**Background**

Families with pets and mixed floors want them cleaned daily without attending to it. We need a round robot vacuum cleaner that finds its way with a laser scanner in a turret on top, empties by hand and returns to its charging station. It sells in the middle of the market, so cost matters in every piece.

**Goals**

- Drive at 0.3 m/s and produce 5,000 Pa of suction.
- Hold 300 ml (0.1 kg) of dust.
- Clean for 30 minutes at full power, and recharge within 6 hours.
- Sweep dust from beyond its own side, along skirting boards.
- Work on hard floors and on rugs with a pile of up to 5 mm.
- Cross 12 mm door sills and climb 10 degree ramps with a full bin.
- Register a 5 N push from ahead or from the side, and stay off stairs.
- Let the owner clear hair, dust and filter without tools.

**Constraints**

- Pass under furniture 120 mm high and between chair legs 380 mm apart.
- Weigh at most 3.5 kg.
- Use the existing station: 20 V, 0.6 A, a 38 kHz infrared beacon, and two sprung contacts 68 mm apart that reach 38 mm in under the robot's front edge.
- One press on top must stop wheels, brushes and suction, even if the firmware hangs.
- Meet IEC 60335-2-2, indoors, in dust and hair.
- 300,000 a year.

The maker is a household-appliance firm with its own moulding and final assembly. Its regular suppliers cover die casting, turning, pressing, wire and spring work, extrusion, rubber, foam, powder metal, painting, electronics, motors and battery packs.

---

## What the rooms ask of it

I plan for 3.0 kg plus 0.1 kg of dust, or 30.4 N. A 10 degree ramp then takes 30.4 × sin 10° = 5.3 N of traction. A 12 mm sill is higher than a small caster's axle, so the nose must lift itself first. Hair and dust will reach every shaft near the floor.

## Sharing out a 330 mm circle

The body is 330 mm across and 74 mm high; the turret brings it to 105 mm. The side brush reaches 7 mm past the right side, so the width is 337 mm.

Battery and board lie in front, bin and blower behind. The axle is 5 mm behind the centre. I estimate the mass centre 9.5 mm ahead of it with a full bin, which leaves 30.4 × 9.5/123 = 2.3 N on the front caster.

| Choice | Taken | Rejected | Why it loses |
|---|---|---|---|
| Wheel arm | pivot 55.2 mm behind the axle | pivot as far ahead | its motor would run into the roller's gearbox and a cliff sensor |
| Roller | on a floating deck | fixed in the chassis | 5 mm of pile would bury it; the deck rises 50 × sin 6.5° = 5.7 mm |
| Bin | drawer at the rear | lifted out of the top | needs a door of about 90 × 112 mm in the roof |
| Fan | brushless, 28,000 rpm | brushed, 15,000 rpm | ρu² is only 2.6 kPa with the same 59 mm wheel |

## Wheels that keep their grip

Each wheel's gear case is also its swing arm, with the motor on the pivot. A tension spring pulls a lever with 19 N at a height of 28 mm, so the wheel is pressed down with 19 × 28/55.2 = 9.6 N. After the full drop of 55.2 × sin 29° = 27 mm it still has about 7.6 N. On a level floor each wheel carries more than 9.6 N, so the arm rests on its upper stop.

The rear pivot has a price. Once the wheel leaves its upper stop, each newton of traction takes 33/55.2 = 0.6 N off its load, and 60/48 = 1.2 N at full drop.

## Four gearboxes from one set of gears

Wheels and side brush share motor pinion and both cluster gears; the roller shares the first cluster. PA6 always meshes with acetal, so no plastic runs on itself. In the table, available torque is motor power over speed, times the ratio, at an assumed 80% efficiency where there is a reduction.

| Axis | Ratio | Speed | Working torque | Available |
|---|---|---|---|---|
| Wheel | 58.3 | 87 rpm | 0.2 N m (ramp: 0.09) | 0.35 N m |
| Roller | 8 | 1,300 rpm | 0.06 N m | 0.07 N m |
| Side brush | 50 | 170 rpm | 0.04 N m | 0.07 N m |
| Scanner | about 9, by belt | 6 turns/s | 0.004 N m | 0.009 N m |
| Blower | direct | 28,000 rpm | 0.010 N m | 0.014 N m |

The wheel axle runs in two sintered bronze bushes. The roller has a sealed 6701 bearing at the drive end and a 683 behind a hair shield at the other. The scanner turns on one 6803. Its belt keeps the motor off the axis, where two coils pass power, and an optical link data, without sliding contacts.

## Lifting the dust and keeping the vacuum

The deck sinks onto two skids, which presses the roller 1 mm into a hard floor. Twisted blades carry dirt to the throat. The throat ends in a shoe that is round about the deck's pivot and slides on felt, so the seal holds as the deck floats.

Air passes bin, filter and duct to the blower, then leaves at the rear. The impeller's tip runs at π × 0.059 × 28,000/60 = 86 m/s, so ρu² is 9.0 kPa; 5 kPa needs a pressure coefficient of 0.56. Narrow points are the lid's outlet, with about 330 mm², and the blower's, with about 260 mm².

The side of the lid that faces the duct is a 7 degree wedge. It meets the foam only in the last 11 mm of the bin's travel, and so scrubs it little.

## Sills, furniture and stairs

The bumper strip has a 45 degree underside that starts 7.2 mm above the floor. Once the belly rides on a sill, the caster meets only 7.2 mm of it, less than its 10 mm radius.

The bumper rides on a shelf round the nose. Its six pegs sit in forks; the inner four are slanted, and turn a side knock into a move backward. A steel leaf returns it, with about 2.3 N at the full 4 mm. Two switches trip after about 2 mm.

Four cliff sensors look down at the front and front sides, and two behind the wheels: one beside the bin, one partly under the blower. A dropped wheel trips a switch.

## Power and wiring

Four 18650 cells give 14.4 V and 2.6 Ah. At 4.6 A that is 34 minutes. Charging at 0.6 A takes 4.3 hours plus the final taper.

Either top button clears a hardware latch that feeds wheels, brushes and blower. The harness plugs into one board across the front, and its rear leads pass above the brush deck, or over the wheel carriers to the rear cliff sensors.

## What 300,000 a year makes of the pieces

| Pieces | Material | Process and what it asks |
|---|---|---|
| Chassis, wheel carriers, battery and front bottom covers, blower housing | PC-ABS V0 | moulded; draft, deep towers cored |
| Top cover, bumper, brush deck, guard, duct, turret shells | ABS V0 | moulded; slides for side openings |
| Bin, lid, filter tray, window, fan wheel, scanner head | PC | moulded |
| Gear cases and lids | PBT-GF30 | moulded; walls draw one way |
| Gears | PA6, acetal | moulded; webs cored, slides for the neck of the side brush's shaft |
| Side brush hub | PA6 | moulded; the socket's core is drawn last, so that the tongues can yield |
| Wheels and tyres | ABS, TPE | tyre moulded onto the wheel |
| Axles, caster stem and pin | steel C10C | cold headed, nickel plated |
| Bushes | bronze | sintered |
| Bumper leaf; charging pads | 301 steel; brass | stamped |
| Wheel and latch springs | spring steel; 304 | coiled |
| Roller tube; sleeve | ABS; natural rubber | extruded; moulded |
| Gaskets, wiper, flap | foam, felt, EPDM | die cut |
| Main board | FR4, four layers | etched and soldered |

Motors, pack, scanner module, sensors, switches, filter, bearings and screws are bought.

## Building it and opening it again

Wheel modules, side gearbox, brush deck and blower drop into the chassis from above. Bottom covers, board and inner cover follow, then bin and top cover. The turret slides in on three hooks and takes one screw. Bumper, roller, guard, side brush and battery go on from outside.

The owner pulls out bin and filter, unsnaps the guard to lift out the roller, and pulls the caster roller from its fork. The side brush pulls off its square shaft, where two sprung tongues in its hub hold it. The battery's cover has two screws.

## Check against the brief

Two changes asked for below aren't in the model yet: the turret's switch, which holds up its release, and the larger cells, which don't.

| Target | Verdict |
|---|---|
| 120 mm high, 380 mm gap | met: 105 and 337 mm |
| 3.5 kg | estimate 3.0 kg, to be weighed |
| 0.3 m/s | met at 14.4 V, without margin: π × 0.066 × 87/60 = 0.30 m/s at the motor's rated load; slower on a nearly flat pack, where it must be measured, and the motor wound faster if it falls short |
| 5,000 Pa | to be tested |
| 300 ml, 0.1 kg | met: 9,140 mm² × 33.1 mm = 302 ml to the rim, more under the filter |
| 30 minutes | 34 calculated with new cells, to be tested |
| Recharge in 6 hours | to be tested |
| Dust beyond the side | drawn reach 7 mm on the right; what is left of it when the floor drags the bristles back, and pickup, to be tested |
| Hard floor, 5 mm pile | to be tested: the deck rises 5.7 mm, and the side brush's hub is 5.2 mm up; with a screw's head under its shaft it would be only 3.6 mm up, and drag 5 − 3.6 = 1.4 mm deep in the pile |
| 12 mm sill | to be tested; lifting the nose takes about 30.4 × 9.5/165 = 1.8 N, but the bumper trips at about 1.2 N, so where the scanner, 88.5 mm up, saw a free way just before the touch (it is blind nearer than 150 mm, and the bumper's front is 133 mm from its axis), the controller pushes on briefly, and backs off if the bumper stays pressed |
| 10 degree ramp | to be tested; the mass centre moves back about 7 of its 9.5 mm |
| 5 N push | missed at the turret; to be tested at the bumper |
| Stairs | open: forward at 0.3 m/s the caster overruns the edge (see below); backing off, and reverse, to be tested |
| Care without tools | met: bin, filter, roller and caster come out by hand, and so does the side brush, whose hub snaps on because a screw would need a screwdriver |
| Station | contacts met: pads 68 mm apart, 38 mm in; docking to be tested |
| One-press stop | to be tested; the latch works without the firmware |
| IEC 60335-2-2 | to be tested |
| Mid-market cost | not costed; pieces, tools and assembly have to be priced |
| 300,000 a year | not shown; mould cavities, cycle times and assembly stations have to be worked out |

Weak spots I must watch or must mend:

- Cells aged to 80% give only 27 minutes. Cells of 2.9 Ah would just give 2.9 × 0.8/4.6 × 60 = 30 minutes, with 4.8 hours of charging plus the taper; as that leaves no margin, the 4.6 A must be measured before they are chosen.
- The front cliff sensors look down just 10 mm ahead of the caster's contact. Stopping from 0.3 m/s takes 52.5 mm, as reckoned in the next point, so the caster rolls 52.5 − 10 = 42.5 mm over an edge; the belly then lands on the edge and the wheels must back it off. The battery bay leaves the caster only a few millimetres to move back, and the chassis's front wall leaves the sensors none to move forward, so backing off must be proved from 0.3 m/s, with the bin empty and the nose at its heaviest. If it fails, the battery bay must make room for a caster at least 42.5 mm farther back.
- In reverse, only the two rear cliff sensors guard the wheels. They look down 82 − 5 = 77 mm behind the wheels' contact, but 112.5 − 89.5 = 23 mm farther in, so an edge met at 45 degrees leaves only 77 − 23 = 54 mm to stop in. From 0.3 m/s, 0.1 s of delay and braking at 2 m/s² would take 30 + 22.5 = 52.5 mm of that. The controller therefore reverses at no more than 0.2 m/s, which takes 20 + 10 = 30 mm and leaves 24 mm; the delay and the braking are assumed, and must be tested, at slanting edges too.
- Furniture edges between 74 and 105 mm high strike the turret without moving the bumper. The whole turret must yield and press a switch of its own; how it can slide on its three hooks, and what brings it back, has to be worked out.
- The leaf has almost no preload, so friction may leave the bumper slightly short of its rest position. If trials show that, its arms must be set farther forward than the drawn 3 degrees.
- The gear cases that carry the motors are not a V0 grade, so they go to the glow-wire test first.

design.py (build123d, millimetres) builds the pieces and their assembly, and ends with product, the parts list, where each made piece names the folder of its shop programs. Its other words: bodies: what moves as one, the first standing still; joins: how the copies of a body hold; joints: a tree, each at 0 in the pose drawn; after: joints that move first; stops: copies that meet at the end of a range; couples: gears, screws, belts and cables; followers: pushed along until they touch; rolls: how it runs on the floor; springs: their two ends; cables: drawn only; order: each copy with the way it comes from, and how far; show: about six seconds of the product at work; along: threaded on before the wire is fixed; bends: pressed aside as the other moves; limbs: a latch, tab or flap that bends as part of its piece; yearly: how many are made in a year; spec: the ratings, loads, sizes and flows of such a product; drives: what moves each axis; tools: tool points with their payload. Part 1 of 4:

FILE: design.py
"""Robot vacuum cleaner with lidar turret. It drives toward -y; its left is +x."""

from functools import cache
from math import acos, asin, atan2, cos, degrees, hypot, pi, radians, sin, tan

from build123d import *


# Body
R = 165
TOP = 74
EDGE_R = 8
SHOULDER_R = 162.6  # the side leans in toward the top
FLOOR = 10
WALL, PLATE = 3, 3.4  # sides; floor and roof
INNER_WALL = 2.8
THIN = 1.8
DRAFT = 0.5
INSIDE = FLOOR + PLATE
CEILING = TOP - PLATE
RIM_Z = 22.8  # top of the chassis rim and of the bumper's guide flange
NOSE_R, NOSE_Z = 149.4, 35  # front wall of the chassis
TAIL_R = 161.6  # rear rim of the chassis
SKIRT_Z = 18
SEAM_Y = 7  # the cover's full-width rear half starts here
FACET_Y, FACET_SLOPE = 104, 3
PANEL = [(-112, -36), (112, -36), (72, 128), (-72, 128)]
PANEL_FLOOR = [(-101, -19), (101, -19), (67, 121), (-67, 121)]
PANEL_DEPTH = 2
FLUTES = [((52, -2), (82, 38), TOP - PANEL_DEPTH), ((34, -56), (62, -89), TOP)]
SIDE_SLOT = (16, 44, 43, 49)  # y and z of the wall sensor's opening
VENT_X, VENT_PITCH, VENT_SLOTS, VENT_Z = -43, 4.2, 8, (26, 48)  # exhaust
COVER_POSTS = [(side * x, y) for x, y in ((71, -119), (117, -73), (111, 93)) for side in (1, -1)]
COVER_POST_Z = 56
BELLY_T, REAR_BELLY_T = 2.8, 1.6  # bottom covers
BELLY_CUP, BELLY_SEAT, BELLY_BOSS_Z = 7.4, 11, 19.6  # their screw cups
BELLY_SOCKET, BELLY_PAD, BELLY_CLEAR = 8.3, 12, 2.8  # sockets and screw holes leave room for the mouldings' shrinkage
FRONT_BELLY_SCREWS, REAR_BELLY_SCREWS = [(104, -62), (-104, -62), (8, -72)], [(-22, 38), (92, 39), (97, 104), (-90, 108)]
SHIELD_R, SHIELD_BACK, SHIELD_Z, SHIELD_SEAT = 145, (-70, -46), (67.4, 70.3), 2  # inner cover

# Thread-forming screws 2.2 and 2.9: pilot, clearance hole and boss
PILOT_S, CLEAR_S, BOSS_S = 1.7, 2.4, 5.2
PILOT_L, CLEAR_L, BOSS_L = 2.3, 3.2, 6.6

# Bumper
BUMPER_END_Y = 2
BUMPER_WALL = 3
LIP_R = 153.7
GROOVE_Z, GROOVE, GROOVE_ARC = 23, 1.2, 160
STRIP_Z, STRIP_RAMP = FLOOR - BELLY_T, 9.4  # flush with the bottom cover; its 45 degree underside lifts the nose onto a sill
BUMPER_TRAVEL, BUMPER_FAN = 4, 45  # it gives way backward, and so many degrees to either side
PEG_R, PEG_D, PEG_ANGLES = 157.4, 4.6, (-80, -54, -27, 27, 54, 80)
RUNNER_R, RUNNER_T, RUNNER_AFTER = 154, 2.4, (6, -6, -6, 6, 6, -6)  # a runner so many degrees from each peg
PEG_BOSS_Z, PEG_SEAT_Z = 31.4, 18.6
FLANGE_T = 2.2
WINDOW_W, WINDOW_H, WINDOW_Z, PANE_R = 58, 24, 43, 159.2
LEAF_T, LEAF_BEND_R, LEAF_Y, LEAF_Z = 0.4, 2.4, -151.4, (23.2, 30)
LEAF_ROOT, LEAF_ARM, LEAF_TIP, LEAF_SET, LEAF_TURN = 13, 38.2, 6, 3, 50
LEAF_TAB_W, LEAF_TAB_Y = 19, -137.5
LEAF_SCREWS = [(-5.5, -141), (5.5, -141)]
BUTTON_Y, BUTTON_L, BUTTON_W, BUTTON_TRAVEL = -111, 48, 18, 0.3
BUTTON_FOOT, BUTTON_STOP = 69.2, 68.4  # underside of its flange, and the floor under it

TURRET_Y = -32
TURRET_R, TURRET_H = 42, 11
TURRET_BULGE_R, TURRET_BULGE_ANGLE = 15, 33
TURRET_EAR = (46, -45)  # radius, angle
TURRET_CLIPS, TURRET_RIB = (-100, -84), -143
CAP_R, CAP_Z, CAP_TOP = 38.5, 18, 27.2
CAP_NOSE = [(37.6, -8), (43, 24), (31, 35), (20, 26), (0, 0)]
CAP_CLIPS, CAP_DIMPLE = (TURRET_CLIPS[1] - 6, 165), (31, -66)  # angles; radius and angle
RING_D, RING_BORE, RING_Z, RING_TOP = 45, 24, 29, 31
RING_SEAM = 120
ROTOR_D = 59
CAP_POSTS, CAP_POST_Z = (35.6, (100, 220, 340)), 9
TURRET_HOOKS, HOOK, HOOK_SLIDE = [(8, 32), (-32, 8), (-8, -31)], (8, 2.4, 2), 3  # width, stem, toe
LIDAR_MOTOR_R = 37
LIDAR_BEARING, LIDAR_BEARING_Z = (17, 26, 5), 2.6  # 6803
PLATTER_Z, PLATTER_T = 7.6, 1.6
DRUM_R, PULLEY_R, BELT, BELT_Z = 26.3, 2.3, 1.4, 5.2
PULLEY_BORE = 1.98
RANGER_SCREWS = [(0, 19), (0, -19)]
INDEX_R, INDEX_T, INDEX_TOP, INDEX_TEETH, INDEX_ARCS = 22.4, 1.1, 6.2, 15, (6, 12)  # arcs of the zero tooth and of the others
FORK = (4.5, 2.6, 2.9, 2)  #: length, width, height, gap
TURRET_PLUG, TURRET_PLUG_Y, TURRET_PLUG_Z = (14, 16, 5), 14, -5

FACE_300 = dict(shaft=2, boss=(6.4, 1.6), thread=(2, 0.4), screws=8)  # motor faces
FACE_370 = dict(shaft=2, boss=(6.4, 1.6), thread=(3, 0.5), screws=8.5)
FACE_395 = dict(shaft=2.3, boss=(10, 2.2), thread=(2.5, 0.45), screws=8)
CASE_FLOOR, CASE_WALL, CASE_H, LID_T = 2, 2.2, 12.5, 2
LAYER_A, LAYER_B = (2.7, 7.2), (7.7, 11.7)
PIN_D, PIN_L, PIN_Z = 2, 14, 1
PINION, SHIFT = 12, 0.3
STAGE_1, STAGE_2 = (0.5, 48), (0.6, 50)  # module, teeth
WHEEL_STAGE, SIDE_STAGE = (0.8, 42), (0.8, 36)
IDLER_TEETH, ROLLER_TEETH = 40, 24
U_1 = STAGE_1[0] * (PINION + STAGE_1[1]) / 2
U_2 = U_1 + STAGE_2[0] * (PINION + STAGE_2[1]) / 2
U_WHEEL = U_2 + WHEEL_STAGE[0] * (PINION + WHEEL_STAGE[1]) / 2
U_SIDE = U_2 + SIDE_STAGE[0] * (PINION + SIDE_STAGE[1]) / 2
U_IDLER = U_1 + STAGE_2[0] * (PINION + IDLER_TEETH) / 2
U_ROLLER = U_IDLER + STAGE_2[0] * (IDLER_TEETH + ROLLER_TEETH) / 2
WHEEL_BOX = dict(face=FACE_370, outline=[(0, 15.3), (U_WHEEL, 21)], pins=(U_1, U_2), lugs=[(12, 18.2), (12, -18.2), (U_WHEEL + 22.4, 0)], ears=[])
SIDE_BOX = dict(face=FACE_370, outline=[(0, 15.3), (U_2, 18.5), (U_SIDE, 18.5)], pins=(U_1, U_2), lugs=[(12, 18), (12, -18), (U_SIDE + 14.1, 14.1)], ears=[(-19.5, 0), (40, 22.8)])
ROLLER_BOX = dict(face=FACE_395, outline=[(0, 15.4), (U_IDLER, 15.4), (U_ROLLER, 11.6)], pins=(U_1, U_IDLER), lugs=[(8, 16.8), (8, -16.8), (U_ROLLER + 13.2, 0)], ears=[(36, -21), (26, 21)])

# Wheel modules; their y is measured from the axle
WHEEL_D, WHEEL_W, TRACK, WHEEL_RIM_R, TREAD_BLOCKS = 66, 17, 225, 28, 20
AXLE_Y, AXLE_Z = 5, WHEEL_D / 2  # just behind the centre, so that the caster stays loaded
WHEEL_GAP = 1.5
ARM_X = TRACK / 2 + WHEEL_W / 2 + WHEEL_GAP
AXLE_D, AXLE_HEAD_Z, AXLE_END_Z = 5, -17, 15.1
WHEEL_SEAT_D, GEAR_SEAT_D, STUB_D = 5.6, 4.5, 4  # the axle steps down from wheel to tip, so that no knurl meets a bush
BUSH = (AXLE_D + 0.05, 8, 3.5)  # bore, outside, length
STUB_BORE = STUB_D + 0.05
JOURNALS = (28, 8)  # motor side, lid side
DROP = 29  # degrees
LEVER_L, LEVER_LEAN, LEVER_R, LEVER_T, LEVER_PEG = 28.6, 12, 4, 3.2, 4.4
WELL = [(100.2, -38), (125, -38), (141.4, -26.5), (141.4, 68), (138.6, 73), (100.2, 73)]
CARRIER_WALL, CARRIER_ROOF, HOOD_TOP = 2, 56.6, 68.2
WELL_GROW = 0.8
CARRIER_SCREWS = [(113, -42.5), (123, 77.5), (145.8, 22)]
SPRING_X, SPRING_Z, SPRING_POST_Y, SPRING_OUTER, SPRING_WIRE = 131, 61, -27, 7, 0.8
SWITCH = (12.8, 6.5, 5.8)  # long-stroke detector switch, which trips after 0.7
SWITCH_HOLES, PLUNGER_X, PLUNGER_OUT, PLUNGER_TRAVEL = [(3.25, -5), (-3.25, -5)], 3.5, 3.5, 3.2
DROP_PUSH, BUMP_PUSH = 2, 2.7  # how far lever and bumper press it at their stops

# Caster
CASTER_Y, CASTER_TRAIL, CASTER_D, CASTER_W = -124, 6, 20, 14
CASTER_WELL_D, CASTER_ROOF, CASTER_BOSS_Z = 41, 28.5, 40
FORK_Z, STEM_D, STEM_TOP, CASTER_PIN = 21.4, 3.95, 43.5, (3, 21)
STEM_PLAY = 0.4  # end play under the stem's clip
CHEEK = (7.3, 10, 8)  # inner face, outer face, width
CASTER_NECK, JAW_T, JAW_GAP = 2.5, 1.4, 1.9  # the pin's necks snap through the jaws

# Brush deck
ROLLER_Y, ROLLER_Z, ROLLER_R = -8, 20, 20
CHAMBER_R, CHAMBER_X, DECK_WALL, END_PLATE = 21.5, (-77.5, 83.5), 2.6, 4.4
DECK_PIVOT_Y, DECK_DROP, DECK_FLOAT, TRUNNION_D = -58, 2.5, 6.5, 5  # degrees down and up
DECK_ARMS, DECK_ARM_Z = ((-28, 1), (60, -1)), 15  # x, and the way the trunnion points
DECK_MOTOR_ANGLE, PIVOT_SCREW = 35, 13
DECK_OPENING = (-98.6, 97.6, -35.5, 20.5)
THROAT = (2, 62, 22, 38)  # x and z
THROAT_X = sum(THROAT[:2]) / 2
SHOE_R, SHOE_Z, SHOE_FACES = 78, (9, 48), (17.6, 12.8)  # round about the deck's pivot; y of its front, below and above the throat
FELT_T, FELT_W, FELT_TOUCH = 3, 3.2, 0.2  # the wiper that the shoe slides on
FRAME_T, FRAME_TOP = 1.6, 57  # inlet frame
GUARD_Z, GUARD_BARS, GUARD_TABS = (3, 5.2), (-24, 27), ((-50, -1), (40, -1), (-50, 1), (75, 1))
GUARD_GAP, GUARD_RAMP, GUARD_RELIEF = 0.15, (-41, -31), 0.6  # its nose rises behind the bottom cover, into a relief in the chassis
SKIDS, SKID_W, SKID_Z = (-77.4, 86), 2.4, 1  # the deck sinks onto them, and so presses the roller 1 into the floor
LIP_H = 1.7  # the guard's lip meets the floor together with the skids
TUBE_D, TUBE_WALL, TUBE_X = 20, 3, (-72.9, 77.9)
SLEEVE_R, CHEVRON = 12, 0.45  # degrees of twist a mm
COLLAR_D, COLLAR_T, SQUARE = 24, 1.6, 6
END_CAP, END_CAP_X = 14, 81.4
ROLLER_BEARING, ROLLER_BEARING_X, ROLLER_PIN = (3, 7, 3), 85.5, (3, 20)  # 683
DRIVE_BEARING, DRIVE_BEARING_Z = (12, 18, 4), 3.4  # 6701
DECK_STOP = (70, ROLLER_Y)

# Side brush
SIDE_AT, SIDE_BOX_Z, SIDE_REACH, SIDE_SQUARE, SIDE_SHAFT = (-88, -88), 30.2, 84, 4, 5.6  # it reaches 7 past the side
SIDE_HUB_Z, SIDE_HUB_R = (5.2, 6.6, 11.2), 12  # underside, socket floor, socket mouth
SIDE_NECK, SIDE_TONGUE = (3.2, 1.3), (3, 2.8)  # width and length of the square's neck; outer face and width of the hub's tongues
SIDE_ARMS, TUFT_ROOT, TUFT_LANDS = (138, 318), (6.4, 3, 5.3, 6.9), 62  # start, width and z of a root; where it meets the floor

# Gaskets of soft foam are drawn at their free thickness, and squeezed by about a third
BIN_GASKET_T, BIN_GASKET_GAP, BIN_GASKET_W = 2, 1.35, 3
GASKET_T, INLET_RING_GAP = 5, 3.5  # at throat and blower inlet, as wide as thick
DUCT_GASKET_T, DUCT_GASKET_GAP = 4, 2.65  # as wide as thick
FILTER_GASKET, FILTER_GAP = (3, 3), 2.1  # width and height of the filter's collar

# Bin
BIN = [(-8, 34.5), (82, 34.5), (82, 134), (58, 146), (-8, 146)]
BIN_Z, BIN_PARTING, BIN_RIM, BIN_TOP, TRAY_T = INSIDE + 0.2, 45.8, 48.5, 66, 1.4
BIN_WALL, WEDGE = 1.8, 7  # the lid's outlet side is a wedge of so many degrees
CATCH_X, CATCH_ROOT, CATCH_LIP, CATCH_SWING = 44, 61, 4, 4.5  # the lid's one catch
HINGE, HINGE_PIN, KNUCKLE_R, KNUCKLE_W, LID_SWING = (149, 63.6), (2, 32), 2.4, 4, 150  # y and z of the lid's hinge
KNUCKLE_BORE = HINGE_PIN[0] - 0.01  # a light press, as PC crazes under a tight one; the pin's knurl holds it
FILTER, FILTER_FRAME, FILTER_SEAT = (11, 75, 52, 126, 6.4), 4, 60.6
OUTLET_Y, OUTLET, OUTLET_WINDOWS = 101, (-31, 31, 56, 62), 5  # along the wedge, and z
BAY_Y, BAY_TOP, BAY_PLAY, BIN_OUT = 29.5, 46, (0.6, 0.15), 140  # the duct's gasket pushes the bin to the left
LATCH_X, LATCH_W, LATCH_Y, LATCH_TRAVEL = 30, 18.6, 154.3, 3
LATCH_SPRING = (150.2, 17.4, 28, 6, 0.5)  # y, from, to, outside, wire
LATCH_PAD = (13.6, 44, 56)  # width and z
BARB, TAB_W, TAB_T, TAB_GAP = 0.8, 10, 1.6, 1.2  # snap catches

# Blower, in the right rear corner; its housing, rotor and inlet have the turret's diameters
BLOWER_AT, BLOWER_EYE = (-57, 101), 4
BLOWER_Z, BLOWER_SPLIT, BLOWER_TOP = 29, 37, 45
BLOWER_OUTLET, BLOWER_EARS, BLOWER_CLIPS = (16, 54), (46.4, (82, 200, 305)), (0, 180, 270)
FAN_BOARD_Z, FAN_SCREWS, FAN_SHAFT = 17.6, (19.6, (90, 210, 330)), 3
IMPELLER_Z, BLADES, BLADE_TOP, BLADE_T, BLADE_DRAFT = 32, 9, 40, 1.5, 0.8
DUCT_Z, DUCT_TOP, DUCT_SCREWS = 52, 65, [(-30, 0), (27, 32), (17, -35)]
EAR_PLATE, SLEEVE_D, MOUNT_D, MOUNT_COLLAR, MOUNT_T, MOUNT_GAP = 2, 4.6, 8, 6.2, 1.5, 1.25  # rubber mounts

# Electrics
BOARD = [(-80, -68), (80, -68), (80, -109), (66, -113), (66, -128), (30, -138), (-30, -138), (-66, -128), (-66, -113), (-80, -109)]
BOARD_Z, BOARD_T = 57.5, 1.6
BOARD_BOSSES, BOARD_TOWERS = [(27, -101), (66, -94)], [(-26, -107), (-61, -112), (-4, -82)]
CONNECTOR = {"PH": (2, 1.95, 1.35, 6.25, 4.8), "XH": (2.5, 2.45, 2.3, 9.2, 6.1), "VH": (3.96, 1.95, 2, 13.4, 8.5)}  # JST side entry: pitch, end, back, mouth, height
PLUG_OUT = 2.2
SOCKETS = {  # series, ways, middle of the pins, heading of the mouth
    "battery": ("VH", 3, 60, -77.5, 0), "blower": ("XH", 4, 10, -78.5, 90),
    "left wheel": ("PH", 8, 47, -75.5, 90), "right wheel": ("PH", 8, -14, -75.5, 90), "lidar": ("PH", 6, 27, -75.5, 90),
    "roller": ("PH", 2, -27.5, -75.5, 90), "speaker": ("PH", 2, -0.5, -75.5, 90),
    "side brush": ("PH", 2, -72.5, -81, 180), "left pad": ("PH", 2, 29, -121, -90), "right pad": ("PH", 2, -29, -121, -90),
    "wall": ("PH", 3, -72.5, -91, 180), "dock": ("PH", 3, -5, -121, -90),
    "left front cliff": ("PH", 3, 20, -121, -90), "right front cliff": ("PH", 3, -20, -121, -90),
    "left cliff": ("PH", 3, 72.5, -101, 0), "right cliff": ("PH", 3, -72.5, -101, 180),
    "left rear cliff": ("PH", 3, 72.5, -92, 0), "right rear cliff": ("PH", 3, -72.5, -72.5, 180),
}
BUMP_SWITCH_X, BUMP_SWITCH_Y = 48, -133
BATTERY_BAY, BATTERY_ROOF, PACK = (21, 91, -108, -68.6), 51.4, (67, 37, 37)
BATTERY_SCREWS, BATTERY_LID_T = [(14, -88), (98, -88)], 2
TERMINAL_AT, TERMINAL, TERMINAL_SCREW, TERMINAL_SEAT = (85, -78), (8, 12), (85, -89), 59.5  # the pack's contact block
BATTERY_LID_Z = 8.6
BLIND_Z = BATTERY_ROOF + 1.2  # floor of the screw holes over the cells
CONTACT_AT, CONTACT, CONTACT_T, CONTACT_TAB, CONTACT_BEND_R = (34, -127), 16, 0.46, 6, 0.4
CLIFFS = [(side * x, y) for x, y in ((54, -128), (124, -54)) for side in (1, -1)]
REAR_CLIFFS = [(side * 89.5, 82) for side in (1, -1)]  # behind the wheels
CLIFF, CLIFF_EAR, CLIFF_EAR_Z = (16, 8, 10), 8, 18.6
EYE, EYE_EAR, EAR_T = (16, 7, 8), 13, 1.6
DOCK_EYE, WALL_EYE = (0, -142, 39), (-150.5, 28, 42)
SPEAKER_AT, SPEAKER_D = (-58, -53.5), 28
GUIDE_TOP, CABLE_SLOTS = 66, {"blower": (-26, 10, 48), "right": (-84.5, 9, 54), "left": (91.3, 8, 54)}  # x, width, floor

FRONT = Plane.XZ  # sketches in x and z; its normal points forward
SIDE = Plane.YZ  # sketches in y and z; its normal points to the left


# ---------------------------------------------------------------- sketches and features

def polar(radius, angle, centre=(0, 0)):
    return centre[0] + radius * cos(radians(angle)), centre[1] + radius * sin(radians(angle))


def ring_of(radius, angles, centre=(0, 0)):
    return [polar(radius, angle, centre) for angle in angles]


def circles(diameter, points=((0, 0),)):
    with BuildSketch() as sketch:
        with Locations(*points):
            Circle(diameter / 2)
    return sketch.sketch


def annulus(outside, bore, centre=(0, 0)):
    with BuildSketch() as sketch:
        with Locations(centre):
            Circle(outside / 2)
            Circle(bore / 2, mode=Mode.SUBTRACT)
    return sketch.sketch


def polygon(points, radius=0, grow=0):
    """Corners may carry their own radius as a third number; grow moves every side outward."""
    with BuildSketch() as sketch:
        corners = [point[:2] for point in points]
        area = sum(a[0] * b[1] - a[1] * b[0] for a, b in zip(corners, corners[1:] + corners[:1]))
        Polygon(*(corners if area > 0 else corners[::-1]), align=None)
        if grow:
            offset(amount=grow, kind=Kind.INTERSECTION)
        for point in points:
            if (round_off := point[2] if len(point) > 2 else radius) > 0:
                fillet(sketch.vertices().sort_by_distance((*point[:2], 0))[0], round_off)
    return sketch.sketch


def rect(x0, x1, y0, y1, radius=0):
    return polygon([(x0, y0), (x1, y0), (x1, y1), (x0, y1)], radius)


def centred(width, height, radius=0, at=(0, 0)):
    return rect(at[0] - width / 2, at[0] + width / 2, at[1] - height / 2, at[1] + height / 2, radius)


def capsule(stations, grow=0):
    """The outline that wraps circles (x, radius) on the x axis."""
    stations = [(x, radius + grow) for x, radius in stations]
    angles = [degrees(acos((r0 - r1) / (x1 - x0))) for (x0, r0), (x1, r1) in zip(stations, stations[1:])]
    with BuildSketch() as sketch:
        with BuildLine():
            for (x, radius), start, end in zip(stations, [180] + angles, angles + [0]):
                if start == 180 or end == 0:
                    reach = end or start
                    ThreePointArc(*ring_of(radius, (reach, 180 if end else 0, -reach), (x, 0)))
                else:
                    for way in (1, -1):
                        ThreePointArc(*ring_of(radius, (way * start, way * (start + end) / 2, way * end), (x, 0)))
            for (x0, r0), (x1, r1), angle in zip(stations, stations[1:], angles):
                for way in (1, -1):
                    Line(polar(r0, way * angle, (x0, 0)), polar(r1, way * angle, (x1, 0)))
        make_face()
    return sketch.sketch


def bar(start, end, width):
    """A round-ended bar between two points."""
    run = (end[0] - start[0], end[1] - start[1])
    return Pos(*start) * Rot(Z=degrees(atan2(run[1], run[0]))) * capsule([(0, width / 2), (hypot(*run), width / 2)])


def strip(points, thickness, bend_radius):
    """The edge view of bent strip, along its middle line."""
    with BuildSketch() as sketch:
        with BuildLine():
            FilletPolyline(*points, radius=bend_radius + thickness / 2)
        trace(line_width=thickness)
    return sketch.sketch


def teeth(module, count, shift, gap_first=False):
    """Involute spur teeth, 20 degrees, with the backlash of moulded gears."""
    pressure = radians(20)
    pitch = module * count / 2
    base, tip, root = pitch * cos(pressure), pitch + module * (1 + shift), pitch - module * (1.25 - shift)
    foot = max(base, root)

    def half(radius):
        roll = acos(base / radius)
        return degrees((pi / 2 + 2 * shift * tan(pressure) - 0.1) / count + tan(pressure) - pressure - tan(roll) + roll)

    edges = []
    for k in range(count):
        middle = 360 / count * (k + gap_first / 2)
        for way in (-1, 1):
            edges.append(Edge.make_three_point_arc(*(polar(r, middle + way * half(r)) for r in (foot, (foot + tip) / 2, tip))))
            if root < foot:
                edges.append(Edge.make_line(*(polar(r, middle + way * half(foot)) for r in (root, foot))))
        edges.append(Edge.make_line(*ring_of(tip, (middle - half(tip), middle + half(tip)))))
        edges.append(Edge.make_line(*ring_of(root, (middle + half(foot), middle + 360 / count - half(foot)))))
    return Face(Wire(edges))


def drafted(sketches, start, end, draft=DRAFT, on=Plane.XY):
    """Solids that stand on the sketches at start, and narrow by the draft toward end."""
    solids = []
    for sketch in sketches if isinstance(sketches, list) else [sketches]:
        for face in sketch.faces():
            face = face if face.normal_at().Z > 0 else -face
            height, rim = abs(end - start), face.edges()
            if draft and len(rim) == 1:
                solid = Solid.make_cone(rim[0].radius, rim[0].radius - height * tan(radians(draft)), height, Plane(rim[0].arc_center))
            else:
                solid = Solid.extrude_taper(face, (0, 0, height), draft) if draft else Solid.extrude(face, (0, 0, height))
            solid = solid if end > start else solid.mirror(Plane.XY)
            solids.append(solid.moved(on.location * Pos(Z=start)))
    return solids


def pad(sketches, start, end, draft=DRAFT, on=Plane.XY):
    add(drafted(sketches, start, end, draft, on))


def pocket(sketches, start, end, draft=DRAFT, on=Plane.XY):
    add(drafted(sketches, start, end, draft, on), mode=Mode.SUBTRACT)


def trim(sketch, start, end, draft=DRAFT, on=Plane.XY):
    add(drafted(sketch, start, end, draft, on), mode=Mode.INTERSECT)


def holes(diameter, points, start, end, on=Plane.XY):
    pocket(circles(diameter, points), start, end, 0, on)


def pilots(diameter, points, mouth, floor):
    """Deep screw holes, which taper so that their pins draw."""
    pocket(circles(diameter + 0.12, points), mouth, floor, DRAFT + 0.1)


def pads(*rows):
    """Several pads at once, each row as for pad."""
    add([solid for row in rows for solid in drafted(*row)])


def pockets(*rows):
    add([solid for row in rows for solid in drafted(*row)], mode=Mode.SUBTRACT)


def hole_table(*rows):
    pockets(*((circles(diameter, points), start, end, 0) for diameter, points, start, end in rows))


def spun(profile, arc=360, towards=90):
    """The solid of a profile (radius, z) revolved about z, over an arc centred on a direction."""
    with BuildPart() as part:
        revolve(Plane.XZ * polygon(profile), Axis.Z, arc)
    return part.part.rotate(Axis.Z, towards - arc / 2)


def turn(profile, mode=Mode.ADD, at=(0, 0)):
    add(Pos(*at) * spun(profile), mode=mode)


def barb(plane, top, ramp, gap=TAB_GAP, lets_go=False):
    """A snap catch on a wall: the plane's x points out of the wall; the ramp runs from top toward top + ramp.

    One that lets go at a pull has its catching face at 45 degrees.
    """
    hook = [(-0.6, top + lets_go * (gap + BARB + 0.6)), (gap + BARB, top), (gap + BARB, top + ramp / 5), (gap - 0.3, top + ramp), (-0.6, top + ramp * 1.1)]
    land = [(-0.6, top), (gap - 0.05, top), (gap - 0.05, top + ramp / 2), (-0.6, top + ramp)]  # the tab bears on it
    with BuildPart() as part:
        pad(polygon(hook), -TAB_W / 2 + 2.2, TAB_W / 2 - 2.2, 0, plane)
        pad(polygon(land), -TAB_W / 2, TAB_W / 2, 0, plane)
    return part.part


def wall_plane(x, y, angle):
    """Upright, at a point of a wall that faces the angle."""
    return Plane((x, y, 0), x_dir=(*polar(1, angle), 0), z_dir=(*polar(1, angle - 90), 0))


def mirrored(piece):
    with BuildPart() as part:
        add(mirror(piece, Plane.YZ, mode=Mode.PRIVATE))
    return part.part


# ---------------------------------------------------------------- places

def arm_place(side):
    return Plane((side * ARM_X, AXLE_Y + U_WHEEL, AXLE_Z), x_dir=(0, -1, 0), z_dir=(side, 0, 0)).location


def facing_out(x, y, z=0):
    """At a point near the rim, with its -y pointing outward."""
    return Pos(x, y, z) * Rot(Z=degrees(atan2(y, x)) + 90)


def plan(place, x=0, y=0):
    position = (place * Pos(x, y)).position
    return position.X, position.Y


TURRET = Pos(0, TURRET_Y, TOP)
MODULE = Pos(0, AXLE_Y)
MODULE_SCREWS = [plan(MODULE, side * x, y) for side in (1, -1) for x, y in CARRIER_SCREWS]
BLOWER = Pos(*BLOWER_AT)
FAN_AT = (BLOWER_AT[0], BLOWER_AT[1] + BLOWER_EYE)
LIDAR_MOTOR_AT = polar(LIDAR_MOTOR_R, TURRET_BULGE_ANGLE)
SIDE_PLACE = Plane((SIDE_AT[0] + U_SIDE, SIDE_AT[1], SIDE_BOX_Z), x_dir=(-1, 0, 0), z_dir=(0, 0, -1)).location
GEARBOX_X = CHAMBER_X[0] - END_PLATE
ROLLER_PLACE = Plane((GEARBOX_X, *polar(U_ROLLER, 180 - DECK_MOTOR_ANGLE, (ROLLER_Y, ROLLER_Z))), x_dir=(0, *polar(1, -DECK_MOTOR_ANGLE)), z_dir=(-1, 0, 0)).location
ROLLER_AXIS = Plane((0, ROLLER_Y, ROLLER_Z), x_dir=(0, 1, 0), z_dir=(1, 0, 0)).location
DECK_EARS = [tuple((ROLLER_PLACE * Pos(*ear)).position)[1:] for ear in ROLLER_BOX["ears"]]
PIVOT_SCREWS = [(x + way * PIVOT_SCREW, DECK_PIVOT_Y) for x, way in DECK_ARMS]
SIDE_SCREWS = [plan(SIDE_PLACE, *ear) for ear in SIDE_BOX["ears"]]
BLOWER_SCREWS = ring_of(*BLOWER_EARS, BLOWER_AT)
BELLY_SCREWS = FRONT_BELLY_SCREWS + REAR_BELLY_SCREWS
CONTACTS = [(side * CONTACT_AT[0], CONTACT_AT[1]) for side in (1, -1)]
REAR_CLIFF_PLACES = [Pos(*at) * Rot(Z=-90) for at in REAR_CLIFFS]  # both ears point to the left, clear of bin and blower mount
CLIFF_PLACES = [facing_out(*at) for at in CLIFFS] + REAR_CLIFF_PLACES
CLIFF_SCREWS = [plan(place, 0, CLIFF_EAR) for place in CLIFF_PLACES]
PEGS = ring_of(PEG_R, [angle - 90 for angle in PEG_ANGLES])
RUNNER_ANGLES = [angle + after for angle, after in zip(PEG_ANGLES, RUNNER_AFTER)]
BUMPER_SHIFTS = ring_of(BUMPER_TRAVEL, (90 - BUMPER_FAN, 90, 90 + BUMPER_FAN))
DOCK_PLACE = Pos(*DOCK_EYE)
WALL_EYE_PLACE = Pos(*WALL_EYE) * Rot(Z=-90) * Rot(Y=180) * Pos(Z=-EYE[2])
DOCK_SCREW, WALL_EYE_SCREW, WALL_EYE_SEAT = plan(DOCK_PLACE, EYE_EAR), plan(WALL_EYE_PLACE, EYE_EAR), WALL_EYE[2] + EYE[2] - EAR_T
LEVER_PEG_Y = U_WHEEL + LEVER_L * sin(radians(LEVER_LEAN))
LEVER_STOP_Y = U_WHEEL - (CARRIER_ROOF - AXLE_Z) * tan(radians(DROP - LEVER_LEAN)) - LEVER_R / cos(radians(DROP - LEVER_LEAN))
DROP_SWITCH = (ARM_X + LEVER_T / 2 - PLUNGER_X, U_WHEEL - LEVER_L * sin(radians(DROP - LEVER_LEAN)) - LEVER_R + DROP_PUSH - PLUNGER_OUT)
BOARD_TOP = BOARD_Z + BOARD_T
BOARD_SCREWS = BOARD_BOSSES + BOARD_TOWERS
BIN_X = (BIN[0][0], BIN[1][0])
BIN_FRONT, BIN_BACK = BIN[0][1], BIN[-1][1]
BAY_X = (BIN_X[0] - BAY_PLAY[0], BIN_X[1] + BAY_PLAY[1])
LID = [(BIN_X[0] + (BIN_BACK - BIN_FRONT) * tan(radians(WEDGE)), BIN_FRONT), *BIN[1:]]
OUTLET_PLACE = Pos(BIN_X[0] + (BIN_BACK - OUTLET_Y) * tan(radians(WEDGE)), OUTLET_Y) * Rot(Z=WEDGE)  # its x points into the lid
MOUTH_PLACE = OUTLET_PLACE * Pos(X=-DUCT_GASKET_GAP)
DECK_PIVOT = (DECK_PIVOT_Y, ROLLER_Z)
MOUNT_SEAT, SLEEVE_TOP = BLOWER_Z - MOUNT_GAP, BLOWER_Z + EAR_PLATE + MOUNT_GAP


# ---------------------------------------------------------------- shells

@cache
def bowl(inset, top):
    """The chassis's outer form, or that form set in by so much."""
    low, lean = FLOOR + inset * PLATE / WALL, inset * 0.5
    nose, tail = NOSE_R - inset, TAIL_R - inset
    lift = 0.012 * (top - RIM_Z) * (1 if inset else -1)
    with BuildPart() as part:
        turn([(0, low), (152 - lean, low), (tail - 0.1, 17 + lean), (tail, RIM_Z), (tail + lift, top), (0, top)] if inset else [(0, low), (152, low), (tail - 0.1, 17), (tail, RIM_Z), (0, RIM_Z)])
        trim(rect(-200, 200, SEAM_Y + WALL + 0.6 + inset, 200), top if inset else RIM_Z, 0)
        turn([(0, low), (145 - lean, low), (nose - 0.1, 14.5 + lean), (nose, RIM_Z), (nose + lift, top), (0, top)])
    return part.part


def battery_lid_outline(grow=0):
    x0, x1, y0, y1 = BATTERY_BAY
    with BuildSketch() as sketch:
        add(rect(x0 - 2 - grow, x1 + 2 + grow, y0 - 2 - grow, y1 + 2 + grow, 4))
        add(bar(*BATTERY_SCREWS, 10 + 2 * grow))
    return sketch.sketch


def wheel_well():
    """Walls round the left wheel's opening; they carry the arm's journals and the carrier."""
    with BuildPart() as part:
        pad(polygon(WELL, 4, WELL_GROW + 0.2), FLOOR, AXLE_Z)
        pocket(polygon(WELL, 2, -CARRIER_WALL), AXLE_Z, FLOOR)
        pad(circles(BOSS_L, CARRIER_SCREWS), FLOOR, AXLE_Z)
        pad([centred(1.6, 4, at=(x, y - 3.4 * (1 if y > 0 else -1))) for x, y in CARRIER_SCREWS[:2]] + [centred(4, 1.6, at=(CARRIER_SCREWS[2][0] - 3.4, CARRIER_SCREWS[2][1]))], FLOOR, AXLE_Z - 2)
        holes(JOURNALS[0] + 0.3, [(U_WHEEL, AXLE_Z)], WELL[0][0] - 1.5, ARM_X, SIDE)
        holes(JOURNALS[1] + 0.3, [(U_WHEEL, AXLE_Z)], ARM_X, WELL[2][0] + 1.5, SIDE)
    return part.part


def cable_slot(name):
    """Leads the cables of that name through a wall; the top cover closes it."""
    x, width, floor = CABLE_SLOTS[name]
    return rect(x - width / 2, x + width / 2, DECK_OPENING[3] - 1, BAY_Y + 1), GUIDE_TOP, floor, 1


def chassis_fittings():
    """Everything that stands on the chassis floor"""
    x0, x1, y0, y1 = BATTERY_BAY
    right, left = BAY_X
    deck_front, deck_back = DECK_OPENING[2:]
    with BuildPart() as part:
        # bin bay, with the notch for the inlet frame's snout
        pad(rect(right - INNER_WALL, left + INNER_WALL - 0.3, BAY_Y - INNER_WALL - 0.3, 170), FLOOR, BAY_TOP)
        pocket(rect(right, left, BAY_Y - 0.3, 180), BAY_TOP, FLOOR)
        pocket(rect(THROAT[0] - 7.6, THROAT[1] + 7.6, BAY_Y - 5, BAY_Y + 5), BAY_TOP, FLOOR)
        well = MODULE * wheel_well()
        add([well, well.mirror(Plane.YZ)])
        pads(
            # battery bay and caster well
            (battery_lid_outline(2), FLOOR, INSIDE + 1.6, 0),
            (rect(x0 - INNER_WALL, x1 + INNER_WALL, y0 - INNER_WALL, y1 + INNER_WALL, 4), FLOOR, BATTERY_ROOF + INNER_WALL, 1),
            (circles(CASTER_WELL_D + 2 * INNER_WALL, [(0, CASTER_Y)]), FLOOR, CASTER_ROOF + INNER_WALL, 1),
            (circles(9, [(0, CASTER_Y)]), CASTER_ROOF, CASTER_BOSS_Z),
            # towers for the cover, the board and the wall sensor
            (circles(12.6, COVER_POSTS), FLOOR, COVER_POST_Z, 1),
            (circles(8.2, BOARD_TOWERS), FLOOR, BOARD_Z, 1),
            (circles(7.8, [WALL_EYE_SCREW]), FLOOR, WALL_EYE_SEAT, 1),
            # bosses
            (circles(BOSS_S + 0.6, BOARD_BOSSES), BATTERY_ROOF + 1, BOARD_Z),
            (circles(BOSS_S, LEAF_SCREWS), CASTER_ROOF, NOSE_Z),
            (circles(BOSS_S, [DOCK_SCREW]), FLOOR, DOCK_EYE[2]),
            (circles(BOSS_S, [TERMINAL_SCREW]), BATTERY_ROOF + 1, TERMINAL_SEAT),
            (circles(BOSS_S, CLIFF_SCREWS + BATTERY_SCREWS), FLOOR, CLIFF_EAR_Z),
            (circles(BOSS_S, BELLY_SCREWS), FLOOR, BELLY_BOSS_Z),
            (circles(BELLY_PAD, BELLY_SCREWS), FLOOR, INSIDE + 1.6, 0),
            (circles(BOSS_L, SIDE_SCREWS), FLOOR, SIDE_BOX_Z - CASE_FLOOR),
            (circles(MOUNT_D - 0.4, BLOWER_SCREWS), FLOOR, MOUNT_SEAT),
            (circles(SLEEVE_D, BLOWER_SCREWS), MOUNT_SEAT, SLEEVE_TOP, 0.6),
            # saddles of the brush deck, and the rib that is its lower stop
            ([centred(4, 10, 1, (x + way * 4.2, DECK_PIVOT_Y)) for x, way in DECK_ARMS] + [circles(BOSS_L, PIVOT_SCREWS)], FLOOR, ROLLER_Z),
            (rect(-70, 90, deck_front - 2, deck_front), FLOOR, DECK_ARM_Z - (deck_front - DECK_PIVOT_Y) * tan(radians(DECK_DROP)), 0),
            # dust walls before and behind the brush deck, the rib behind the inlet frame, and ribs that brace bin bay and towers
            ([rect(x0, x1, deck_front - 3.2, deck_front) for x0, x1 in ((DECK_ARMS[0][0] + 3, DECK_ARMS[1][0] - 3), (DECK_ARMS[1][0] + 3, DECK_OPENING[1]))], FLOOR, BATTERY_ROOF),
            ([rect(-DECK_OPENING[1], right, deck_back, deck_back + INNER_WALL), rect(left + 0.3, DECK_OPENING[1], BAY_Y - INNER_WALL - 0.3, BAY_Y - 0.3)], FLOOR, GUIDE_TOP),
            (rect(right - INNER_WALL, right, deck_back + 1, BAY_Y - 1), FLOOR, BAY_TOP),
            (rect(right, left, BAY_Y + FRAME_T + 0.3, BAY_Y + FRAME_T + 2.1), FLOOR, INSIDE + 2.8, 0),
            (bar((left + 1.6, COVER_POSTS[4][1]), COVER_POSTS[4], 2.4), FLOOR, RIM_Z),
            (rect(left + 0.1, left + INNER_WALL - 0.6, 76, 132), BAY_TOP, BIN_TOP - 4),
            ([Rot(Z=angle) * centred(2.4, 16, at=(0, 7 - NOSE_R)) for angle in (45, 51)], FLOOR, NOSE_Z - 6),
            ([bar(COVER_POSTS[0], (COVER_POSTS[0][0], y0 - 1), 3.4), bar(COVER_POSTS[1], BOARD_TOWERS[1], 3.4)], FLOOR, BATTERY_ROOF),
            # speaker seat, pockets of the cliff sensors and floor ribs
            ([place * (centred(CLIFF[0] + 4, CLIFF[1] + 4, 2) - centred(CLIFF[0] + 0.4, CLIFF[1] + 0.4, 0.8)) for place in CLIFF_PLACES], FLOOR, INSIDE + 2.8, 0),
            (annulus(SPEAKER_D + 3.4, SPEAKER_D + 0.2, SPEAKER_AT), FLOOR, INSIDE + 2.8, 0),
            ([centred(1.6, 24, at=(x, -49)) for x in (5, 25, 80)] + [centred(1.6, 36, at=(-45, 40))], FLOOR, INSIDE + 1.8, 0),
        )
        pockets(*((circles(TRUNNION_D + 0.3, [DECK_PIVOT]), x, x + way * 8, 0, SIDE) for x, way in DECK_ARMS))
        pockets(*map(cable_slot, CABLE_SLOTS))
        add(bowl(WALL / 2, TOP), mode=Mode.INTERSECT)
    return part.part


def guide_flange():
    """The shelf round the nose on which the bumper rides, with a fork for each of its pegs

    The forks' slanted flanks centre the bumper, and turn a knock from the side into a move backward;
    the two at the ends have square fronts and hold it against its spring.
    """
    with BuildSketch() as sketch:
        add(rect(-200, 200, -200, -14))
        for shift in BUMPER_SHIFTS:
            add(circles(2 * (R - BUMPER_WALL - 0.3), [shift]), mode=Mode.INTERSECT)
        Circle(NOSE_R - 1, mode=Mode.SUBTRACT)
        for at in PEGS:
            front = [(BUMPER_SHIFTS[-1][0], 0), (BUMPER_SHIFTS[0][0], 0)] if at in (PEGS[0], PEGS[-1]) else [(0, 0)]
            add(offset(Pos(*at) * polygon(front + BUMPER_SHIFTS), PEG_D / 2 + 0.1, mode=Mode.PRIVATE), mode=Mode.SUBTRACT)
    return sketch.sketch


def wheel_opening(side):
    return MODULE * polygon([(side * x, y) for x, y in ((102.6, -35.4), (124, -35.4), (139.1, -24.8), (139.1, 58), (102.6, 58))], 2)


def guard_room():
    """Where the brush guard's nose rises as the deck floats"""
    return rect(GEARBOX_X - 1, POCKET_X + 1, GUARD_RAMP[0] - 1.2, 0, 1)


def make_chassis():
    x0, x1, y0, y1 = BATTERY_BAY
    with BuildPart() as part:
        add(bowl(0, NOSE_Z))
        add(bowl(WALL, TOP), mode=Mode.SUBTRACT)
        pad(guide_flange(), RIM_Z - FLANGE_T, RIM_Z, 0)
        # the rim is open where the bin slides in
        doorway = rect(BAY_X[0] - 0.2, BAY_X[1] + 0.2, 110, 180)
        pocket(doorway, RIM_Z, INSIDE)
        pocket(doorway - circles(2 * 151), RIM_Z, FLOOR - 1)
        # beside the wheels the wells take over from the nose wall
        pocket([rect(*sorted((side * 135, side * 152)), -44, 20) for side in (1, -1)], NOSE_Z, RIM_Z)
        add(chassis_fittings())
        pockets(
            # openings in the floor: wheels, brush deck, side brush, sensors, contacts, speaker
            ([wheel_opening(1), wheel_opening(-1)], FLOOR, INSIDE + 2, 0),
            ([rect(*DECK_OPENING, 2), rect(GEARBOX_X - 5, GEARBOX_X + 6, -45, -30, 2), circles(13, [SIDE_AT])], FLOOR, INSIDE + 0.1, 0),
            ([place * centred(CLIFF[0] - 2.6, CLIFF[1] - 2.6, 1) for place in CLIFF_PLACES], FLOOR, INSIDE + 0.1, 0),
            ([centred(CONTACT_TAB + 4, CONTACT + 4, 2, at) for at in CONTACTS], FLOOR, INSIDE + 0.1, 0),
            (circles(SPEAKER_D - 6, [SPEAKER_AT]), FLOOR, INSIDE, 0),
            # rooms that open downward
            (battery_lid_outline(0.2), FLOOR, FLOOR + BATTERY_LID_T, 0),
            (guard_room(), FLOOR, FLOOR + GUARD_RELIEF, 0),
            (circles(BELLY_SOCKET, BELLY_SCREWS), FLOOR, FLOOR + BELLY_T, 0),
            (rect(x0, x1, y0, y1, 1.5), FLOOR, BATTERY_ROOF, 1),
            (centred(TERMINAL[0] + 0.3, TERMINAL[1] + 0.3, 0.5, TERMINAL_AT), BATTERY_ROOF, BATTERY_ROOF + 3.2, 0),
            (circles(CASTER_WELL_D, [(0, CASTER_Y)]), FLOOR, CASTER_ROOF, 1),
            (circles(8.4, COVER_POSTS), FLOOR, COVER_POST_Z - WALL, 1),
            (circles(4.6, BOARD_TOWERS), FLOOR, BOARD_Z - 8.4, 1),
            (circles(4.2, [WALL_EYE_SCREW]), FLOOR, WALL_EYE_SEAT - 8.4, 1),
        )
        hole_table(  # screw holes and pilots
            (CLEAR_L, COVER_POSTS, COVER_POST_Z - WALL, COVER_POST_Z),
            (PILOT_S, BOARD_TOWERS, BOARD_Z, BOARD_Z - 7),
            (PILOT_S, BOARD_BOSSES, BOARD_Z, BLIND_Z),
            (PILOT_S, LEAF_SCREWS, NOSE_Z, CASTER_ROOF),
            (PILOT_S, [WALL_EYE_SCREW], WALL_EYE_SEAT, WALL_EYE_SEAT - 7),
            (PILOT_S, CLIFF_SCREWS, CLIFF_EAR_Z, INSIDE - 0.6),
            (PILOT_S, [TERMINAL_SCREW], TERMINAL_SEAT, BLIND_Z),
            (PILOT_S, BATTERY_SCREWS, FLOOR, CLIFF_EAR_Z - 1.2),
            (PILOT_S, BELLY_SCREWS, FLOOR, BELLY_BOSS_Z - 1.2),
        )
        pilots(PILOT_L, MODULE_SCREWS, AXLE_Z, INSIDE + 1)
        pilots(PILOT_L, SIDE_SCREWS, SIDE_BOX_Z - CASE_FLOOR, INSIDE)
        pilots(PILOT_S, BLOWER_SCREWS, SLEEVE_TOP, INSIDE + 3)
        pilots(PILOT_L, PIVOT_SCREWS, ROLLER_Z, INSIDE - 1.4)
        pilots(PILOT_S, [DOCK_SCREW], DOCK_EYE[2], CASTER_ROOF)
        # the caster stem's bearing, widest at its two ends
        for end in (CASTER_ROOF, CASTER_BOSS_Z):
            pocket(circles(STEM_D + 0.2, [(0, CASTER_Y)]), end, (CASTER_ROOF + CASTER_BOSS_Z) / 2)
    return part.part


def turret_outline(grow=0):
    return Rot(Z=TURRET_BULGE_ANGLE) * capsule([(0, TURRET_R), (LIDAR_MOTOR_R, TURRET_BULGE_R)], grow)


def flank(z):
    """Radius of the body's side at a height."""
    return R - (R - SHOULDER_R) * (z - GROOVE_Z) / (TOP - GROOVE_Z)


def panel_recess(inset):
    """The trapezoid dish in the top, less the level land under the turret."""
    with BuildPart() as part:
        rim = polygon([(*point, radius + inset) for point, radius in zip(PANEL, (3, 3, 12, 12))], grow=inset / 2)
        floor = polygon([(*point, radius + inset) for point, radius in zip(PANEL_FLOOR, (3, 3, 9, 9))], grow=inset / 2)
        loft([Pos(Z=TOP - PANEL_DEPTH - inset) * floor, Pos(Z=TOP + 0.05 - inset) * rim], ruled=True)
        pocket(Pos(0, TURRET_Y) * turret_outline(6 - inset), TOP - 6, TOP + 1, 20)
    return part.part


@cache
def dome(inset):
    """The top cover's outer form, or that form set in by so much."""
    top, low = TOP - inset * PLATE / WALL, SKIRT_Z - bool(inset)
    fall = tan(radians(FACET_SLOPE))
    with BuildPart() as part:
        turn([(0, low), (flank(low) - inset, low), (SHOULDER_R - inset, top, EDGE_R - inset), (0, top)])
        trim(rect(-200, 200, SEAM_Y + inset, 200), low, TOP)
        turn([(0, NOSE_Z - bool(inset)), (NOSE_R + 0.2 - inset, NOSE_Z - bool(inset)), (NOSE_R - 0.3 - inset, top), (0, top)])
        pocket(polygon([(FACET_Y - 10, top + 10 * fall), (FACET_Y + 70, top - 70 * fall), (FACET_Y + 70, TOP + 2), (FACET_Y - 10, TOP + 2)]), -R, R, 0, SIDE)
        add(panel_recess(TOP - top), mode=Mode.SUBTRACT)
    return part.part


def button_outline(grow=0):
    reach = (BUTTON_L - BUTTON_W) / 2
    return bar((-reach, BUTTON_Y), (reach, BUTTON_Y), BUTTON_W + 2 * grow)


def flute(start, end, level, depth=0.45, width=6):
    """A shallow crease that fades out at both ends."""
    length = hypot(end[0] - start[0], end[1] - start[1])
    girth = (width / 2) ** 2 / (2 * depth)
    with BuildPart() as part:
        with BuildSketch():
            with BuildLine():
                ThreePointArc((-length * 0.6, girth - depth * 1.44), (0, girth), (length * 0.6, girth - depth * 1.44))
                Polyline((length * 0.6, girth - depth * 1.44), (length * 0.6, 0), (-length * 0.6, 0), (-length * 0.6, girth - depth * 1.44))
            make_face()
        revolve(axis=Axis.X)
    return Pos((start[0] + end[0]) / 2, (start[1] + end[1]) / 2, level + girth - depth) * Rot(Z=degrees(atan2(end[1] - start[1], end[0] - start[0]))) * part.part


FINGER_W, FINGER_Y, FINGER_TOP = 8, BUMP_SWITCH_Y - PLUNGER_OUT - BUMPER_TRAVEL + BUMP_PUSH, BOARD_TOP + 5
DECK_STOP_Z = ROLLER_Z + (ROLLER_Y - DECK_PIVOT_Y) * sin(radians(DECK_FLOAT)) + CHAMBER_R + DECK_WALL


def cover_notches():
    """For the bin, the dock receiver and the bumper's fingers"""
    return (drafted(rect(BAY_X[0] - 0.5, BAY_X[1] + 0.5, 132, 170), SKIRT_Z - 1, BIN_TOP + 0.3)
            + drafted(centred(40, 14, at=(0, -NOSE_R)), NOSE_Z - 1, WINDOW_Z + 9)
            + drafted([centred(FINGER_W + 7, 20, at=(side * BUMP_SWITCH_X, -141)) for side in (1, -1)], NOSE_Z - 1, BOARD_TOP + 6.4))

def make_top_cover():
    with BuildPart() as fittings:
        # screw bosses, the brush deck's upper stop, keepers of the drop switches and the inlet frame, bin guides and catch, ribs
        pad(circles(BOSS_L, COVER_POSTS), TOP, COVER_POST_Z)
        pad(circles(7, [DECK_STOP]), TOP, DECK_STOP_Z)
        pad(circles(4, [plan(MODULE, side * DROP_SWITCH[0], DROP_SWITCH[1] - 2) for side in (1, -1)]), TOP, CARRIER_ROOF + SWITCH[2] + 0.2)
        keeper, behind = THROAT_X, BAY_Y + FRAME_T + 0.2
        pad(rect(keeper - 1.3, keeper + 1.3, BAY_Y - 4, behind + 1), TOP, FRAME_TOP + 0.2)
        pad(rect(keeper - 4, keeper + 4, behind, behind + 2.2), TOP, FRAME_TOP - 3)
        pad([rect(x - 0.8, x + 0.8, BIN_FRONT + 2, 130) for x in (12, 70)], TOP, BIN_TOP + 0.3)
        pad(centred(LATCH_W + 4, 2.2, at=(LATCH_X, LATCH_Y + 1.15)), TOP, BIN_TOP + 0.4, 0)
        pad([centred(2.2, 80, at=(x, 110)) for x in (-124, -104, 92, 104, 124)] + [centred(70, 2.2, at=(side * 125, y)) for y in (82, 108) for side in (1, -1)], TOP, CEILING - 4, 0.8)
        add(dome(WALL / 2), mode=Mode.INTERSECT)
    with BuildPart() as part:
        add(dome(0))
        add(dome(WALL), mode=Mode.SUBTRACT)
        pocket(circles(2 * NOSE_R + 1), SKIRT_Z - 1, NOSE_Z)
        add(fittings.part)
        add([flute(*crease) for crease in FLUTES], mode=Mode.SUBTRACT)
        pocket(button_outline(0.4), CEILING - 3, TOP, 0)
        # under the turret: lidar motor, connector, hooks and the ear's screw
        pocket([bar(plan(TURRET, *LIDAR_MOTOR_AT), plan(Pos(0, -HOOK_SLIDE) * TURRET, *LIDAR_MOTOR_AT), 26), Pos(0, TURRET_Y) * rect(-TURRET_PLUG[0] / 2 - 2.6, TURRET_PLUG[0] / 2 + 2.6, -4 - HOOK_SLIDE, TURRET_PLUG_Y + TURRET_PLUG[1] / 2 + 0.6, 2)]
               + [Pos(*plan(TURRET, *at)) * rect(-HOOK[0] / 2 - 0.15, HOOK[0] / 2 + 0.15, -HOOK[1] - HOOK_SLIDE - 0.3, 0.1) for at in TURRET_HOOKS], CEILING - 3, TOP, 0)
        pad(circles(BOSS_S, [polar(*TURRET_EAR, (0, TURRET_Y))]), CEILING + 1, CEILING - 4)
        holes(PILOT_S, [polar(*TURRET_EAR, (0, TURRET_Y))], CEILING - 4, TOP)
        pilots(PILOT_L, COVER_POSTS, COVER_POST_Z, CEILING - 1)
        pocket(circles(4, [DECK_STOP]), DECK_STOP_Z - 0.1, CEILING - PANEL_DEPTH)
        add(cover_notches(), mode=Mode.SUBTRACT)
        pocket(rect(*SIDE_SLOT, 2), -R - 1, -152, 1, SIDE)
        pocket([centred(2.4, VENT_Z[1] - VENT_Z[0], 1, (VENT_X + k * VENT_PITCH, sum(VENT_Z) / 2)) for k in range(VENT_SLOTS)], -R - 1, -152, 1, FRONT)
    return part.part


def make_inner_cover():
    """Keeps drips and dust off the board, and takes a hard push on the buttons"""
    low, top = SHIELD_Z
    posts, seat, side = COVER_POSTS[:4], BOARD_TOP + SHIELD_SEAT, BOARD[1][0] + 4
    with BuildPart() as part:
        pad((circles(2 * SHIELD_R) & rect(-R, R, -R, SHIELD_BACK[1], 2)) - rect(-side, side, SHIELD_BACK[0], 0, 6), top, low, 0)
        # wells for the board's screws, and sleeves that stand on the towers and guide the top cover's bosses
        pad(circles(7.4, BOARD_SCREWS), low, BOARD_TOP, 1)
        pad(circles(9.7, posts), low, COVER_POST_Z, 0.6)
        pad(button_outline(3.6), low, BUTTON_STOP - 2.2, 0)
        pocket(button_outline(2), top, BUTTON_STOP, 0)
        pocket(Pos(*SOCKETS["battery"][2:4]) * rect(-4, 18, -7, 6.5, 1), low, low + 1, 0)  # over the battery's plug
        pocket(circles(4.9, BOARD_SCREWS), top, seat, 1)
        pocket(circles(BOSS_L + 0.5, posts), top, COVER_POST_Z, 0.6)
        hole_table((CLEAR_S, BOARD_SCREWS, BOARD_TOP, seat), (7, [(side * BUTTON_L / 4, BUTTON_Y) for side in (1, -1)], BUTTON_STOP - 3, top))
    return part.part


def front_half():
    trim(rect(-200, 200, -200, BUMPER_END_Y), 0, TOP + 1)


def bumper_room(inset):
    low = GROOVE_Z - bool(inset)
    return spun([(0, low), (flank(low) - inset, low), (SHOULDER_R - inset, TOP - inset, EDGE_R - inset), (0, TOP - inset)])


def over_bosses():
    """The room above the screw bosses, whose tops slope inward."""
    return spun([(0, PEG_BOSS_Z), (LIP_R, PEG_BOSS_Z), (R, PEG_BOSS_Z + 1.4), (R, TOP), (0, TOP)])


def runners():
    """Ribs above and below the guide flange, which carry the bumper wherever it floats"""
    return [Rot(Z=angle) * rect(-RUNNER_T / 2, RUNNER_T / 2, -R, -RUNNER_R) for angle in RUNNER_ANGLES]


def peg_bosses(width):
    return [bar(at, polar(7, angle - 90, at), width) for at, angle in zip(PEGS, PEG_ANGLES)]


def make_bumper():
    with BuildPart() as fittings:
        # screw bosses, runners, and the fingers that press the two switches
        pad(peg_bosses(5.6) + runners(), PEG_BOSS_Z + 2, GROOVE_Z, 1)
        add(over_bosses(), mode=Mode.SUBTRACT)
        for x in (BUMP_SWITCH_X, -BUMP_SWITCH_X):
            pad([rect(x - 1.2, x + 1.2, -R, FINGER_Y - 1), rect(x - FINGER_W / 2, x + FINGER_W / 2, FINGER_Y - 2.2, FINGER_Y + 0.1)], TOP, BOARD_TOP + 0.8)
        pocket(circles(2 * LIP_R - 0.8), TOP, FINGER_TOP, 1)
        add(bumper_room(BUMPER_WALL / 2), mode=Mode.INTERSECT)
    with BuildPart() as part:
        add(bumper_room(0))
        add(bumper_room(BUMPER_WALL), mode=Mode.SUBTRACT)
        turn([(0, TOP - 4), (LIP_R, TOP - 4), (LIP_R, TOP - 0.6), (LIP_R + 0.6, TOP), (0, TOP)], Mode.SUBTRACT)
        front_half()
        add(fittings.part)
        pilots(PILOT_S, PEGS, GROOVE_Z, PEG_BOSS_Z - 1.4)
        pocket(centred(WINDOW_W + 0.4, WINDOW_H + 0.4, 3, (0, WINDOW_Z)), R + 1, R - 9, DRAFT, FRONT)
    return part.part


def strip_room(inset):
    rim, mitre = R - 0.1, inset * tan(radians(22.5))
    return spun([(0, STRIP_Z + inset), (rim - STRIP_RAMP - mitre, STRIP_Z + inset), (rim - inset, STRIP_Z + STRIP_RAMP + mitre, 4 - inset), (R - inset, GROOVE_Z + bool(inset)), (0, GROOVE_Z + bool(inset))])


def make_bumper_strip():
    with BuildPart() as bosses:
        pad(peg_bosses(7.6) + runners(), STRIP_Z, RIM_Z - FLANGE_T - 0.2, 0.8)
        add(strip_room(BUMPER_WALL / 2), mode=Mode.INTERSECT)
    with BuildPart() as part:
        add(strip_room(0))
        add(strip_room(BUMPER_WALL), mode=Mode.SUBTRACT)
        holes(2 * (LIP_R - 0.1), [(0, 0)], STRIP_Z, GROOVE_Z)
        front_half()
        add(spun([(R - 1, GROOVE_Z - GROOVE), (R + 1, GROOVE_Z - GROOVE), (R + 1, GROOVE_Z + 1), (R - 1, GROOVE_Z + 1)], GROOVE_ARC, -90), mode=Mode.SUBTRACT)
        # pegs, screw wells and runners
        add(bosses.part)
        pad(circles(PEG_D, PEGS), PEG_SEAT_Z, GROOVE_Z, 0)
        pocket(circles(5.2, PEGS), STRIP_Z, PEG_SEAT_Z, 0.8)
        holes(CLEAR_S, PEGS, PEG_SEAT_Z, GROOVE_Z)
    return part.part
